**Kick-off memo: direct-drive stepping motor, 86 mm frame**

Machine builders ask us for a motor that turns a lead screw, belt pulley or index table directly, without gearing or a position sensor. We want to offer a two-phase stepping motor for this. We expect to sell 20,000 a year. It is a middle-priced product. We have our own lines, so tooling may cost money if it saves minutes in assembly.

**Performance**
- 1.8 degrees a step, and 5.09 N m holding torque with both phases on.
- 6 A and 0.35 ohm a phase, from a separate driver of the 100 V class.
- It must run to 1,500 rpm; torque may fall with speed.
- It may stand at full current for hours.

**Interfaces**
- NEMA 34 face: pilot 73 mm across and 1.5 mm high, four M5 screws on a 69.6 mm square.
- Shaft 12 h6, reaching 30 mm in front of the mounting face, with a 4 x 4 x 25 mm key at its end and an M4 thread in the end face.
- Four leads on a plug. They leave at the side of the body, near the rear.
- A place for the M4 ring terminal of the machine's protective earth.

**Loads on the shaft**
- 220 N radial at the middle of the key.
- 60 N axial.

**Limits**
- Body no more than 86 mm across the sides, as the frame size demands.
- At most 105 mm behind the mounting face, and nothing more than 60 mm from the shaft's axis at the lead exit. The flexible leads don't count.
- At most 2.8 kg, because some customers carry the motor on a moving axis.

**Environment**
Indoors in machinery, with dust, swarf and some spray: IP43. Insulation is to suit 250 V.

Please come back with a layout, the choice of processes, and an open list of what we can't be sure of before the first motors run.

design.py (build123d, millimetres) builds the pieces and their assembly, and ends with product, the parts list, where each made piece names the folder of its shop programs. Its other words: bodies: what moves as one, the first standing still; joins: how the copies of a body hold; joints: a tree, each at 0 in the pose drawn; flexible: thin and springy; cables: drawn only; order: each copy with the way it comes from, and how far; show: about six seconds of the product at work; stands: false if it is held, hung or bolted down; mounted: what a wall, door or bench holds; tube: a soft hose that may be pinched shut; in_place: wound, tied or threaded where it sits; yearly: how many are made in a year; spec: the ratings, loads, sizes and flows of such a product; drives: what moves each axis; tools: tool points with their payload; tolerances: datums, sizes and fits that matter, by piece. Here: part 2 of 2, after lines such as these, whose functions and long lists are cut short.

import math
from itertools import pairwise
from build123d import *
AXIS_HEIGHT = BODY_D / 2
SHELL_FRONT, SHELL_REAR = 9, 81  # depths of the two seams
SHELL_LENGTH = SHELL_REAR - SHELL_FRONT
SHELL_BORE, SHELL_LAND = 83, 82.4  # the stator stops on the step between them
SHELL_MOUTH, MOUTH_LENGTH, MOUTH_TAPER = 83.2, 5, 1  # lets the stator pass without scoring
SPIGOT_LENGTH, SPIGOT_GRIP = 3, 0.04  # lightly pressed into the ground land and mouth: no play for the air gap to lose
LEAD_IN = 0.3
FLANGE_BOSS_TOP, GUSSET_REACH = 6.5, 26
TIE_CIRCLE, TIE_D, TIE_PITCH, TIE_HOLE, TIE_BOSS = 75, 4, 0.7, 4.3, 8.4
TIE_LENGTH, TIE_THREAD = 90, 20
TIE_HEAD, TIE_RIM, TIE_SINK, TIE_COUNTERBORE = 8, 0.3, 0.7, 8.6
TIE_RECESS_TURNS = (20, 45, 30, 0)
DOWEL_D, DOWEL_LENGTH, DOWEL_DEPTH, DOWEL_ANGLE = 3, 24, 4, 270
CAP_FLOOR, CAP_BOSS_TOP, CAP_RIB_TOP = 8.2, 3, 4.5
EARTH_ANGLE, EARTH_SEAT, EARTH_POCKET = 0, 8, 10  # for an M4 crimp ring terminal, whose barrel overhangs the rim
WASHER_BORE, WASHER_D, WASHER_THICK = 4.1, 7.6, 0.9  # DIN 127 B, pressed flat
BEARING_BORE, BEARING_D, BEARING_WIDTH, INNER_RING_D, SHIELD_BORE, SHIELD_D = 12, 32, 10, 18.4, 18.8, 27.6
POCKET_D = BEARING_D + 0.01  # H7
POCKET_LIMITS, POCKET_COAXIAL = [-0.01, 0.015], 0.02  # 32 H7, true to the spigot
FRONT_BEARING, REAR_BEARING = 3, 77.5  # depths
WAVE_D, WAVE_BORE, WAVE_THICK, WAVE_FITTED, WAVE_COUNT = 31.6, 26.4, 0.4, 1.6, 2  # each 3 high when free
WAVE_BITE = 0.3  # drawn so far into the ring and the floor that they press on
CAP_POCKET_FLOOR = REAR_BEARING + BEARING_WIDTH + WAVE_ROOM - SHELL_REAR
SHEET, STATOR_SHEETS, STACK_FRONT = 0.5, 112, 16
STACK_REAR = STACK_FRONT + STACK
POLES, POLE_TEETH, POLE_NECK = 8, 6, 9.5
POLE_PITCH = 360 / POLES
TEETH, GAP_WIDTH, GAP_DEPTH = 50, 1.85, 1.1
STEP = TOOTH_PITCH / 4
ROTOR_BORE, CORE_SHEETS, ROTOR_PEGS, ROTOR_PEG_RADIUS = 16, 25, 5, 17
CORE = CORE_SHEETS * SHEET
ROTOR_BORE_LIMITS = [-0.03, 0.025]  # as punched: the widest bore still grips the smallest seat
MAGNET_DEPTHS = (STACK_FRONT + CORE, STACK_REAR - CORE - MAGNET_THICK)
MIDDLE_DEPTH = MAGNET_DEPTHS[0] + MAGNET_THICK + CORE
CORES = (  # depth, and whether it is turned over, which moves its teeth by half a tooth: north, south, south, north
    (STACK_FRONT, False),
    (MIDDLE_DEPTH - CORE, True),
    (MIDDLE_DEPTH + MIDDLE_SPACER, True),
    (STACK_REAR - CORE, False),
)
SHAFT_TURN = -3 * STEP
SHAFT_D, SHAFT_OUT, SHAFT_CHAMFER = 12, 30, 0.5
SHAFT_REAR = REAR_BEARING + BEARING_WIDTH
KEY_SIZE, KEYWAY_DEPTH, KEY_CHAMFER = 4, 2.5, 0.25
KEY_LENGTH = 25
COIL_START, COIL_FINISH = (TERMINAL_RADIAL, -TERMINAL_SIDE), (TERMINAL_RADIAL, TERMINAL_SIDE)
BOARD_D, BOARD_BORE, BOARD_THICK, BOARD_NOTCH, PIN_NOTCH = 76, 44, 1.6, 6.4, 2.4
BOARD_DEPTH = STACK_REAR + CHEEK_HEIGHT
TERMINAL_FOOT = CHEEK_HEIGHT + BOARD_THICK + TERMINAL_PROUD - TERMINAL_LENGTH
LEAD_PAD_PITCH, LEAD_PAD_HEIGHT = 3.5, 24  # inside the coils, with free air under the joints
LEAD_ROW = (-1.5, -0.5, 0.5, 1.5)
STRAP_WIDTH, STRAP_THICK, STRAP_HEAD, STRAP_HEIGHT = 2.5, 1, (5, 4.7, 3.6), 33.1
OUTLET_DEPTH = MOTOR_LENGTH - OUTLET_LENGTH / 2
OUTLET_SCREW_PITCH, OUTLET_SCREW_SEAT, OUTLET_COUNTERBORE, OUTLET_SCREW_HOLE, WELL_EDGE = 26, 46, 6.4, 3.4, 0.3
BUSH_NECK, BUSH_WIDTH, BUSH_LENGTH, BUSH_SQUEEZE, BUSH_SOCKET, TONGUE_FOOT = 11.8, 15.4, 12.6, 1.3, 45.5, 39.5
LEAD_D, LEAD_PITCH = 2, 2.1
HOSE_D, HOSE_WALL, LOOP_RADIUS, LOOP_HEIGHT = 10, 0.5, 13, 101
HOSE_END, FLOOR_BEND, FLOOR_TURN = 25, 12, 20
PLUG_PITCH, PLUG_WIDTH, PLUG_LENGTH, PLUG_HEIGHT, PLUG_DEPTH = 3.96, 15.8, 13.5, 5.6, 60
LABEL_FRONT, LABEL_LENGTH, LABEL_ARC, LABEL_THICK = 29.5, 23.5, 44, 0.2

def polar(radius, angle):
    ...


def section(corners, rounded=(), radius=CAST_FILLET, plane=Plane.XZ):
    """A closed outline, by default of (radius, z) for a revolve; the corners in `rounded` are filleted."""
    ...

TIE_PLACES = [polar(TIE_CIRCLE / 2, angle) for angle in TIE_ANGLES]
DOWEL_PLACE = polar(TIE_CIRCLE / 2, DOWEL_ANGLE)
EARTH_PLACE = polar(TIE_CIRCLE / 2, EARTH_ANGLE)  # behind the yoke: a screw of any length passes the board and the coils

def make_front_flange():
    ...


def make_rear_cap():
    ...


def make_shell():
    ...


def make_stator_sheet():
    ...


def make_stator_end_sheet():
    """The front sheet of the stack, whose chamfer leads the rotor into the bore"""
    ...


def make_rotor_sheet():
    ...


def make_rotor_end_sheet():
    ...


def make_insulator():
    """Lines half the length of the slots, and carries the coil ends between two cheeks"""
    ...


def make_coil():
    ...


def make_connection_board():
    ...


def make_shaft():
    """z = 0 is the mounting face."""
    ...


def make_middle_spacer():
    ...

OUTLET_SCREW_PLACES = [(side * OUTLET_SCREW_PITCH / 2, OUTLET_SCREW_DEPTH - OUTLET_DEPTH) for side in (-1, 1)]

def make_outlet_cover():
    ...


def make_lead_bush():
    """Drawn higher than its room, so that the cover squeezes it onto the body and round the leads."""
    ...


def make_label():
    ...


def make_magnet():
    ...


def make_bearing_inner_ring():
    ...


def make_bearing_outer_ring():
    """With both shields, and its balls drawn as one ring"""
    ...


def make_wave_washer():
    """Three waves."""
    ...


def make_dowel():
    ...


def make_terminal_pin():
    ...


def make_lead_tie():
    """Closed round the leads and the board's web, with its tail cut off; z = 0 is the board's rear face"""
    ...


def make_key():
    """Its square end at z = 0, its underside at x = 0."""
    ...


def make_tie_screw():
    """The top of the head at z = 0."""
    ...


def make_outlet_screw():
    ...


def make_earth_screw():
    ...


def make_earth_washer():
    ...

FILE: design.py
def make_lead_sleeve():
    """Rises from the bush, bends over and drops behind the motor."""
    start, drop = AXIS_HEIGHT + BUSH_SOCKET, 2 * LOOP_RADIUS
    with BuildPart() as sleeve:
        with BuildLine(Plane.YZ) as path:
            Line((0, start), (0, LOOP_HEIGHT))
            ThreePointArc((0, LOOP_HEIGHT), (LOOP_RADIUS, LOOP_HEIGHT + LOOP_RADIUS), (drop, LOOP_HEIGHT))
            Line((drop, LOOP_HEIGHT), (drop, HOSE_END))
        with BuildSketch(Plane.XY.offset(start)):
            Circle(HOSE_D / 2)
            Circle(HOSE_D / 2 - HOSE_WALL, mode=Mode.SUBTRACT)
        sweep(path=path.wire())
    return sleeve.part


def make_plug():
    """Four crimp sockets in a housing with a latch, which keys it; the leads enter at y = 0"""
    with BuildPart() as plug:
        Box(PLUG_WIDTH, PLUG_LENGTH, PLUG_HEIGHT, align=(Align.CENTER, Align.MAX, Align.MIN))
        chamfer(plug.faces().sort_by(Axis.Y)[0].edges(), LEAD_IN)
        latch = [(-2, 0), (-2, 2.2), (-PLUG_LENGTH, 2.2), (1 - PLUG_LENGTH, 0.6), (2 - PLUG_LENGTH, 0.6), (2 - PLUG_LENGTH, 1.3), (-4, 1.3), (-4, 0)]
        extrude(section([(y, PLUG_HEIGHT + z) for y, z in latch], plane=Plane.YZ), amount=PLUG_PITCH / 2, both=True)
        with Locations(*[(place * PLUG_PITCH, 0, PLUG_HEIGHT / 2) for place in LEAD_ROW]):
            Cylinder(LEAD_PITCH / 2, PLUG_LENGTH / 2, rotation=(90, 0, 0), mode=Mode.SUBTRACT)
            with Locations((0, -PLUG_LENGTH, 0)):
                Box(1.3, PLUG_LENGTH, 1.3, mode=Mode.SUBTRACT)
    return plug.part


def on_axis(depth, turn=0, place=(0, 0), facing_front=False):
    """Where a round piece stands: at a depth, turned about its own axis, and off the motor's by `place`."""
    frame = Location(Plane((0, depth, AXIS_HEIGHT), x_dir=(-1, 0, 0), z_dir=(0, 1, 0)))
    return frame * Pos(*place) * Rot(0, 0, turn) * Rot(180 if facing_front else 0, 0, 0)


def in_core(depth, turned_over, k):
    """Where a core's sheet stands, counted from the first that is stacked."""
    return on_axis(depth + (CORE - k * SHEET if turned_over else k * SHEET), SHAFT_TURN, facing_front=turned_over)


if __name__ == "__main__":
    stator_sheet, rotor_sheet, rotor_end_sheet = make_stator_sheet(), make_rotor_sheet(), make_rotor_end_sheet()
    insulator, coil, magnet = make_insulator(), make_coil(), make_magnet()
    inner_ring, outer_ring = make_bearing_inner_ring(), make_bearing_outer_ring()
    tie_screw, outlet_screw = make_tie_screw(), make_outlet_screw()
    dowel, terminal, wave_washer = make_dowel(), make_terminal_pin(), make_wave_washer()
    outlet = Pos(0, OUTLET_DEPTH, AXIS_HEIGHT)
    earth_depth = SHELL_REAR + EARTH_SEAT
    assembly = Compound(children=[
        on_axis(0) * make_front_flange(),  # Front flange-1
        on_axis(SHELL_FRONT) * make_shell(),  # Shell-1
        on_axis(SHELL_REAR) * make_rear_cap(),  # Rear cap-1
        on_axis(FLANGE_BOSS_TOP - DOWEL_DEPTH, place=DOWEL_PLACE) * dowel,  # Dowel-1
        on_axis(SHELL_REAR + CAP_BOSS_TOP + DOWEL_DEPTH, place=DOWEL_PLACE, facing_front=True) * dowel,  # Dowel-2
        *[on_axis(STACK_REAR - k * SHEET, 180, facing_front=True) * stator_sheet for k in range(STATOR_SHEETS - 1)],  # Stator sheet
        on_axis(STACK_FRONT + SHEET, 180, facing_front=True) * make_stator_end_sheet(),  # Stator end sheet-1
        on_axis(STACK_FRONT, facing_front=True) * insulator,  # Insulator-1
        on_axis(STACK_REAR) * insulator,  # Insulator-2
        *[on_axis(STACK_FRONT, pole * POLE_PITCH) * coil for pole in range(POLES)],  # Coil
        *[on_axis(STACK_REAR + TERMINAL_FOOT, pole * POLE_PITCH) * Pos(*end) * terminal for pole in range(POLES) for end in (COIL_START, COIL_FINISH)],  # Terminal pin
        on_axis(BOARD_DEPTH) * make_connection_board(),  # Connection board-1
        on_axis(BOARD_DEPTH + BOARD_THICK, place=(0, STRAP_HEIGHT)) * make_lead_tie(),  # Lead tie-1
        on_axis(0, SHAFT_TURN) * make_shaft(),  # Shaft-1
        on_axis(-SHAFT_OUT, SHAFT_TURN) * Pos(SHAFT_D / 2 - KEYWAY_DEPTH, 0) * make_key(),  # Key-1
        *[in_core(*core, k) * rotor_sheet for core in CORES for k in range(CORE_SHEETS - 1)],  # Rotor sheet
        *[in_core(*core, CORE_SHEETS - 1) * rotor_end_sheet for core in CORES],  # Rotor end sheet
        *[on_axis(depth) * magnet for depth in MAGNET_DEPTHS],  # Magnet
        on_axis(MIDDLE_DEPTH) * make_middle_spacer(),  # Middle spacer-1
        *[on_axis(depth) * inner_ring for depth in (FRONT_BEARING, REAR_BEARING)],  # Bearing inner ring
        *[on_axis(depth) * outer_ring for depth in (FRONT_BEARING, REAR_BEARING)],  # Bearing outer ring
        *[on_axis(SHAFT_REAR - WAVE_BITE + k * WAVE_THICK) * wave_washer for k in range(WAVE_COUNT)],  # Wave washer
        *[on_axis(TIE_SINK, turn, place, facing_front=True) * tie_screw for turn, place in zip(TIE_RECESS_TURNS, TIE_PLACES)],  # Tie screw
        outlet * make_lead_bush(),  # Lead bush-1
        outlet * make_outlet_cover(),  # Outlet cover-1
        *[outlet * Pos(*place, OUTLET_SCREW_SEAT) * outlet_screw for place in OUTLET_SCREW_PLACES],  # Outlet screw
        Pos(0, OUTLET_DEPTH, 0) * make_lead_sleeve(),  # Lead sleeve-1
        Pos(-2 * FLOOR_TURN, PLUG_DEPTH, 0) * make_plug(),  # Plug-1
        on_axis(earth_depth, place=EARTH_PLACE) * make_earth_washer(),  # Earth washer-1
        on_axis(earth_depth + WASHER_THICK, place=EARTH_PLACE) * make_earth_screw(),  # Earth screw-1
        on_axis(LABEL_FRONT) * make_label(),  # Label-1
    ])


def copies(name, count):
    return [f"{name}-{k + 1}" for k in range(count)]


def put(name, way, travel):
    return {"put": [name], "from": way, "travel": travel}


def stacked(sheets, way):
    """Steps that interlock sheets, one on the last."""
    return [{"put": [sheets[0]]}, *[put(sheet, way, 2) for sheet in sheets[1:]]]


def lead_way(place):
    """One lead: from its pad up under the tie, through the bush and the sleeve, down to the floor, and round into the plug."""
    x, drop = place * LEAD_PITCH, OUTLET_DEPTH + 2 * LOOP_RADIUS
    lying, turn = LEAD_D / 2, FLOOR_TURN + x
    loop = [([x, OUTLET_DEPTH + LOOP_RADIUS - u, LOOP_HEIGHT + v], [0, v / LOOP_RADIUS, u / LOOP_RADIUS])
            for u, v in (polar(LOOP_RADIUS, a) for a in range(0, 181, 45))]
    floor = [([u - FLOOR_TURN, drop + FLOOR_BEND + v, lying], [-v / turn, u / turn, 0]) for u, v in (polar(turn, a) for a in range(0, 181, 90))]
    points = [
        ([place * LEAD_PAD_PITCH, BOARD_DEPTH + BOARD_THICK + lying, AXIS_HEIGHT + LEAD_PAD_HEIGHT], UP),
        ([x, BOARD_DEPTH + BOARD_THICK + lying, AXIS_HEIGHT + STRAP_HEIGHT], UP),
        ([x, OUTLET_DEPTH, AXIS_HEIGHT + TONGUE_FOOT], UP),
        *loop,
        ([x, drop, lying + FLOOR_BEND], DOWN),
        *floor,
        ([-2 * FLOOR_TURN - place * PLUG_PITCH, PLUG_DEPTH, PLUG_HEIGHT / 2], FRONT),
    ]
    return [["frame", point, direction] for point, direction in points]


FRONT, REAR, UP, DOWN = [0, -1, 0], [0, 1, 0], [0, 0, 1], [0, 0, -1]
KEY_SIDE = [-polar(1, SHAFT_TURN)[0], 0, polar(1, SHAFT_TURN)[1]]
STATOR_STACK = [*copies("Stator sheet", STATOR_SHEETS - 1), "Stator end sheet-1"]
ROTOR_STACKS = [[*copies("Rotor sheet", (k + 1) * (CORE_SHEETS - 1))[1 - CORE_SHEETS:], f"Rotor end sheet-{k + 1}"] for k in range(len(CORES))]
ROTOR_IRON = [sheet for stack in ROTOR_STACKS for sheet in stack]
COILS, TERMINALS = copies("Coil", POLES), copies("Terminal pin", 2 * POLES)
HOLDING_TORQUE, RADIAL_LOAD, AXIAL_LOAD = 5.09, 220, 60
LOAD_POINT = [0, KEY_LENGTH / 2 - SHAFT_OUT, AXIS_HEIGHT]

product = {
    "name": "Two-phase hybrid stepping motor, 86 mm round frame",
    "yearly": 20000,
    "pieces": {
        "Front flange": {"folder": "front_flange", "material": "aluminium A380", "finish": "aluminium"},
        "Rear cap": {"folder": "rear_cap", "material": "aluminium A380", "finish": "aluminium"},
        "Shell": {"folder": "shell", "material": "structural steel S355", "finish": "black paint", "inside": "bright steel"},
        "Stator sheet": {"folder": "stator_sheet", "material": "electrical steel M400-50A", "finish": "steel"},
        "Stator end sheet": {"folder": "stator_end_sheet", "material": "electrical steel M400-50A", "finish": "steel"},
        "Insulator": {"folder": "insulator", "material": "PBT-GF30 V0", "finish": "white plastic"},
        "Coil": {"folder": "coil", "material": "copper", "finish": "copper"},  # enamelled wire, varnished in place
        "Connection board": {"folder": "connection_board", "material": "FR4", "finish": "green plastic"},
        "Shaft": {"folder": "shaft", "material": "stainless steel 303", "finish": "stainless steel"},
        "Rotor sheet": {"folder": "rotor_sheet", "material": "electrical steel M400-50A", "finish": "steel"},
        "Rotor end sheet": {"folder": "rotor_end_sheet", "material": "electrical steel M400-50A", "finish": "steel"},
        "Middle spacer": {"folder": "middle_spacer", "material": "aluminium 5052-H32", "finish": "aluminium"},
        "Outlet cover": {"folder": "outlet_cover", "material": "PA6-GF30 V0", "finish": "#2b2b2e plastic"},
        "Lead bush": {"folder": "lead_bush", "material": "rubber EPDM", "finish": "black rubber"},
        "Label": {"folder": "label", "material": "PET", "finish": "white plastic", "flexible": True},
        "Magnet": {"bought": "ring magnet 48 x 16.4 x 2.5, oriented along, supplied unmagnetised, neodymium N38SH, 150 C", "material": "neodymium magnet", "finish": "nickel", "grams": 29.8},
        "Bearing inner ring": {"bought": "BEARING 6201", "grams": 9},
        "Bearing outer ring": {"bought": "BEARING 6201", "grams": 28},
        "Wave washer": {"bought": "wave spring washer for bearing 6201, 31.6 x 26.4 x 0.4, 50 N", "material": "spring steel", "finish": "bright steel", "grams": 0.744, "flexible": True},
        "Dowel": {"bought": "ISO2338 3x24"},
        "Terminal pin": {"bought": "solder terminal pin 1 x 8 with a knurled shank, tinned brass, 10 A", "material": "brass", "finish": "tin", "grams": 0.05},
        "Lead tie": {"bought": "cable tie 2.5 x 100, heat-stabilised nylon, 80 N, 120 C", "material": "pa66", "finish": "natural white nylon", "grams": 0.2, "flexible": True},
        "Key": {"bought": "parallel key DIN6885 AB 4 x 4 x 25, steel C45", "material": "steel C45", "finish": "blackened steel", "grams": 3.1},
        "Tie screw": {"bought": "countersunk cross-recess screw JIS B1111 M4 x 90, with a locking patch", "material": "bolt steel 23MnB4", "finish": "zinc steel", "grams": 9.1,
                      "threads": [{"male": True, "d": TIE_D, "pitch": TIE_PITCH, "from": [0, 0, TIE_THREAD - TIE_LENGTH], "to": [0, 0, -TIE_LENGTH]}]},
        "Outlet screw": {"bought": "ISO7045 M3x10", "finish": "zinc steel"},
        "Earth screw": {"bought": "ISO7380 M4x8", "finish": "zinc steel"},
        "Earth washer": {"bought": "spring lock washer M4, DIN 127 B, 4.1 x 7.6 x 0.9", "material": "zinc steel", "finish": "zinc steel", "grams": 0.2},
        "Lead sleeve": {"bought": "PVC insulating sleeving 9 x 0.5, 105 C, cut to 130", "material": "PVC", "finish": "black plastic", "grams": 2.7, "flexible": True, "tube": HOSE_D},
        "Plug": {"bought": "keyed 4-way plug with crimp sockets, 3.96 pitch, 250 V 10 A", "material": "PA6", "finish": "white plastic", "grams": 1.6},
    },
    "bodies": {
        "frame": ["Front flange-1"],
        "rotor": ["Shaft-1", "Key-1", *ROTOR_IRON, *copies("Magnet", 2), "Middle spacer-1", *copies("Bearing inner ring", 2)],
    },
    "joins": [
        # Each sheet's pegs are also pressed into the next sheet, and each stack goes in as one
        *[[sheet, "Shell-1", "press"] for sheet in STATOR_STACK],
        # The cores are pressed on wet with an activated retaining compound for 180 C, which also fills the play of their tabs
        *[[sheet, "Shaft-1", "press"] for sheet in ROTOR_IRON],
        *[[coil, insulator, "linked"] for coil in COILS for insulator in copies("Insulator", 2)],
        *[[terminal, "Insulator-2", "press"] for terminal in TERMINALS],
        *[[COILS[k // 2], terminal, "solder"] for k, terminal in enumerate(TERMINALS)],
        *[[terminal, "Connection board-1", "solder"] for terminal in TERMINALS],
        ["Lead tie-1", "Connection board-1", "tie"],
        *[[cap, "Shell-1", "press"] for cap in ("Front flange-1", "Rear cap-1")],
        ["Dowel-1", "Front flange-1", "press"],
        ["Dowel-2", "Rear cap-1", "press"],
        # The magnets are trapped between the cores, and bedded on the shaft in silicone adhesive
        *[[magnet, "Shaft-1", "glue"] for magnet in copies("Magnet", 2)],
        *[[inner, "Shaft-1", "press"] for inner in copies("Bearing inner ring", 2)],
        ["Key-1", "Shaft-1", "press"],
        ["Lead sleeve-1", "Lead bush-1", "glue"],
        ["Label-1", "Shell-1", "glue"],
    ],
    "joints": [{"name": "shaft", "type": "hinge", "on": "frame", "moves": "rotor", "at": [0, 0, AXIS_HEIGHT], "axis": FRONT}],
    "drives": [{"joint": "shaft", "by": [STATOR_STACK[0], ROTOR_IRON[0]], "rated": HOLDING_TORQUE, "peak": HOLDING_TORQUE, "speed": 9000, "brake": False}],
    "tools": [{"on": "Shaft-1", "at": LOAD_POINT, "payload_kg": round(RADIAL_LOAD / 9.81, 1)}],
    # Supply: an outside driver of the 100 V class, with one current-regulated H-bridge of 6 A for each phase.
    # Phase A: orange lead, coils 3, 5, 7 and 1 in series, blue lead. Phase B: red lead, coils 4, 6, 8 and 2, yellow lead.
    # The board joins start to start and finish to finish, so that the poles of a phase alternate. Plug 10 A, leads AWG 18.
    # There is no brake, encoder, sensor or fan. The fuse, the current limit and the stop contactor are the driver's.
    # The machine's earth wire goes under the earth screw; the tie screws carry it on to the flange, and the pressed spigots
    # and the clamped end faces, all bare, to the shell and the stack that is pressed into it.
    "cables": [{"d": LEAD_D, "finish": f"{colour} plastic", "through": lead_way(place)} for colour, place in zip(("blue", "orange", "yellow", "red"), LEAD_ROW)],
    "order": [
        {"group": "stator stack", "steps": stacked(STATOR_STACK, FRONT)},
        # The leads are soldered in and tied down
        {"group": "board", "steps": [{"put": ["Connection board-1"]}, {"put": ["Lead tie-1"], "in_place": "tied"}]},
        {"group": "stator", "steps": [
            {"put": ["Shell-1"]},
            # With nothing else in the shell, the stack's bore and the shell's seats and ends are now finished in one holding
            put("@stator stack", REAR, 70),
            put("Insulator-1", FRONT, 40),
            put("Insulator-2", REAR, 40),
            {"put": TERMINALS, "from": REAR, "travel": 12},
            {"put": COILS[::2], "in_place": "wound"},
            {"put": COILS[1::2], "in_place": "wound"},
            put("@board", REAR, 10),  # then the winding is varnished, with the bore and the seats masked
        ]},
        *[{"group": f"core {k + 1}", "steps": stacked(stack, FRONT if CORES[k][1] else REAR)} for k, stack in enumerate(ROTOR_STACKS)],
        {"group": "rotor", "steps": [
            {"put": ["Shaft-1"]},
            # A toothed nest holds north and south cores half a tooth apart as they go on
            *[put(name, REAR, 80) for name in ("@core 1", "Magnet-1", "@core 2", "Middle spacer-1", "@core 3", "Magnet-2", "@core 4")],
            # The cured rotor is ground between the shaft's centres and cleaned. Two opposed coils that fit closely round it
            # then magnetise both magnets at one pulse, so that their south faces look at each other
            {"put": ["Bearing inner ring-1", "Bearing outer ring-1"], "from": FRONT, "travel": 45},
            {"put": ["Bearing inner ring-2", "Bearing outer ring-2"], "from": REAR, "travel": 15},
        ]},
        {"group": "flange", "steps": [{"put": ["Front flange-1"]}, put("Dowel-1", REAR, 12)]},
        {"put": ["Rear cap-1"]},
        put("Dowel-2", FRONT, 12),
        *[put(washer, FRONT, 15) for washer in reversed(copies("Wave washer", WAVE_COUNT))],
        put("@stator", FRONT, 30),
        # The magnetised rotor goes in on a guided ram, in a wrap of 0.05 film that keeps the teeth apart and is drawn out to the front
        put("@rotor", FRONT, 90),
        put("@flange", FRONT, 60),
        {"put": copies("Tie screw", len(TIE_PLACES)), "from": FRONT, "travel": TIE_LENGTH + 5},
        # Bush, cover and sleeve are threaded over the leads before the plug is crimped on
        put("Lead bush-1", UP, 10),
        put("Outlet cover-1", UP, 15),
        {"put": copies("Outlet screw", 2), "from": UP, "travel": 18},
        put("Lead sleeve-1", UP, 10),
        put("Plug-1", [-1, 0, 0], 15),
        put("Earth washer-1", REAR, 6),
        put("Earth screw-1", REAR, 14),
        put("Key-1", KEY_SIDE, 6),
        put("Label-1", UP, 10),
    ],
    "show": [
        *[{"move": {"shaft": k * STEP}, "seconds": 0.2} for k in range(1, 5)],
        *[{"move": {"shaft": k * TEETH * STEP}, "seconds": 0.5} for k in range(1, 5)],
        {"move": {"shaft": 1080}, "seconds": 1.6, "steady": True},
        {"move": {"shaft": 0}, "seconds": 2},
    ],
    # The fits that carry the torque and centre the rotor in its air gap
    "tolerances": {
        **{sheet: {"features": [{"at": [-ROTOR_BORE / 2, 0, SHEET / 2], "size": ROTOR_BORE_LIMITS}]} for sheet in ("Rotor sheet", "Rotor end sheet")},
        "Shell": {"features": [{"at": [SHELL_BORE / 2, 0, SHELL_LENGTH / 2], "size": "H7"}]},
        "Front flange": {"features": [
            {"at": [(SHELL_LAND + SPIGOT_GRIP) / 2, 0, SHELL_FRONT + SPIGOT_LENGTH / 2], "size": "h7"},
            {"at": [POCKET_D / 2, 0, FRONT_BEARING + BEARING_WIDTH / 2], "size": POCKET_LIMITS, "position": POCKET_COAXIAL},
        ]},
        "Rear cap": {"features": [
            {"at": [(SHELL_MOUTH + SPIGOT_GRIP) / 2, 0, -SPIGOT_LENGTH / 2], "size": "h7"},
            {"at": [POCKET_D / 2, 0, CAP_POCKET_FLOOR / 2], "size": POCKET_LIMITS, "position": POCKET_COAXIAL},
        ]},
    },
    "stands": False,
    "mounted": ["Front flange-1"],
    "spec": {
        "grams": 2500,
        "volts": 100,
        "watts": 25,
        "ip": 43,
        "mates": [["Front flange-1", "NEMA 34"]],
        "loads": [
            {"on": "Shaft-1", "newtons": RADIAL_LOAD, "way": DOWN, "at": LOAD_POINT},
            {"on": "Shaft-1", "newtons": AXIAL_LOAD, "way": REAR, "at": [0, -SHAFT_OUT, AXIS_HEIGHT]},
            {"joint": "shaft", "newton_metres": HOLDING_TORQUE},
        ],
    },
}
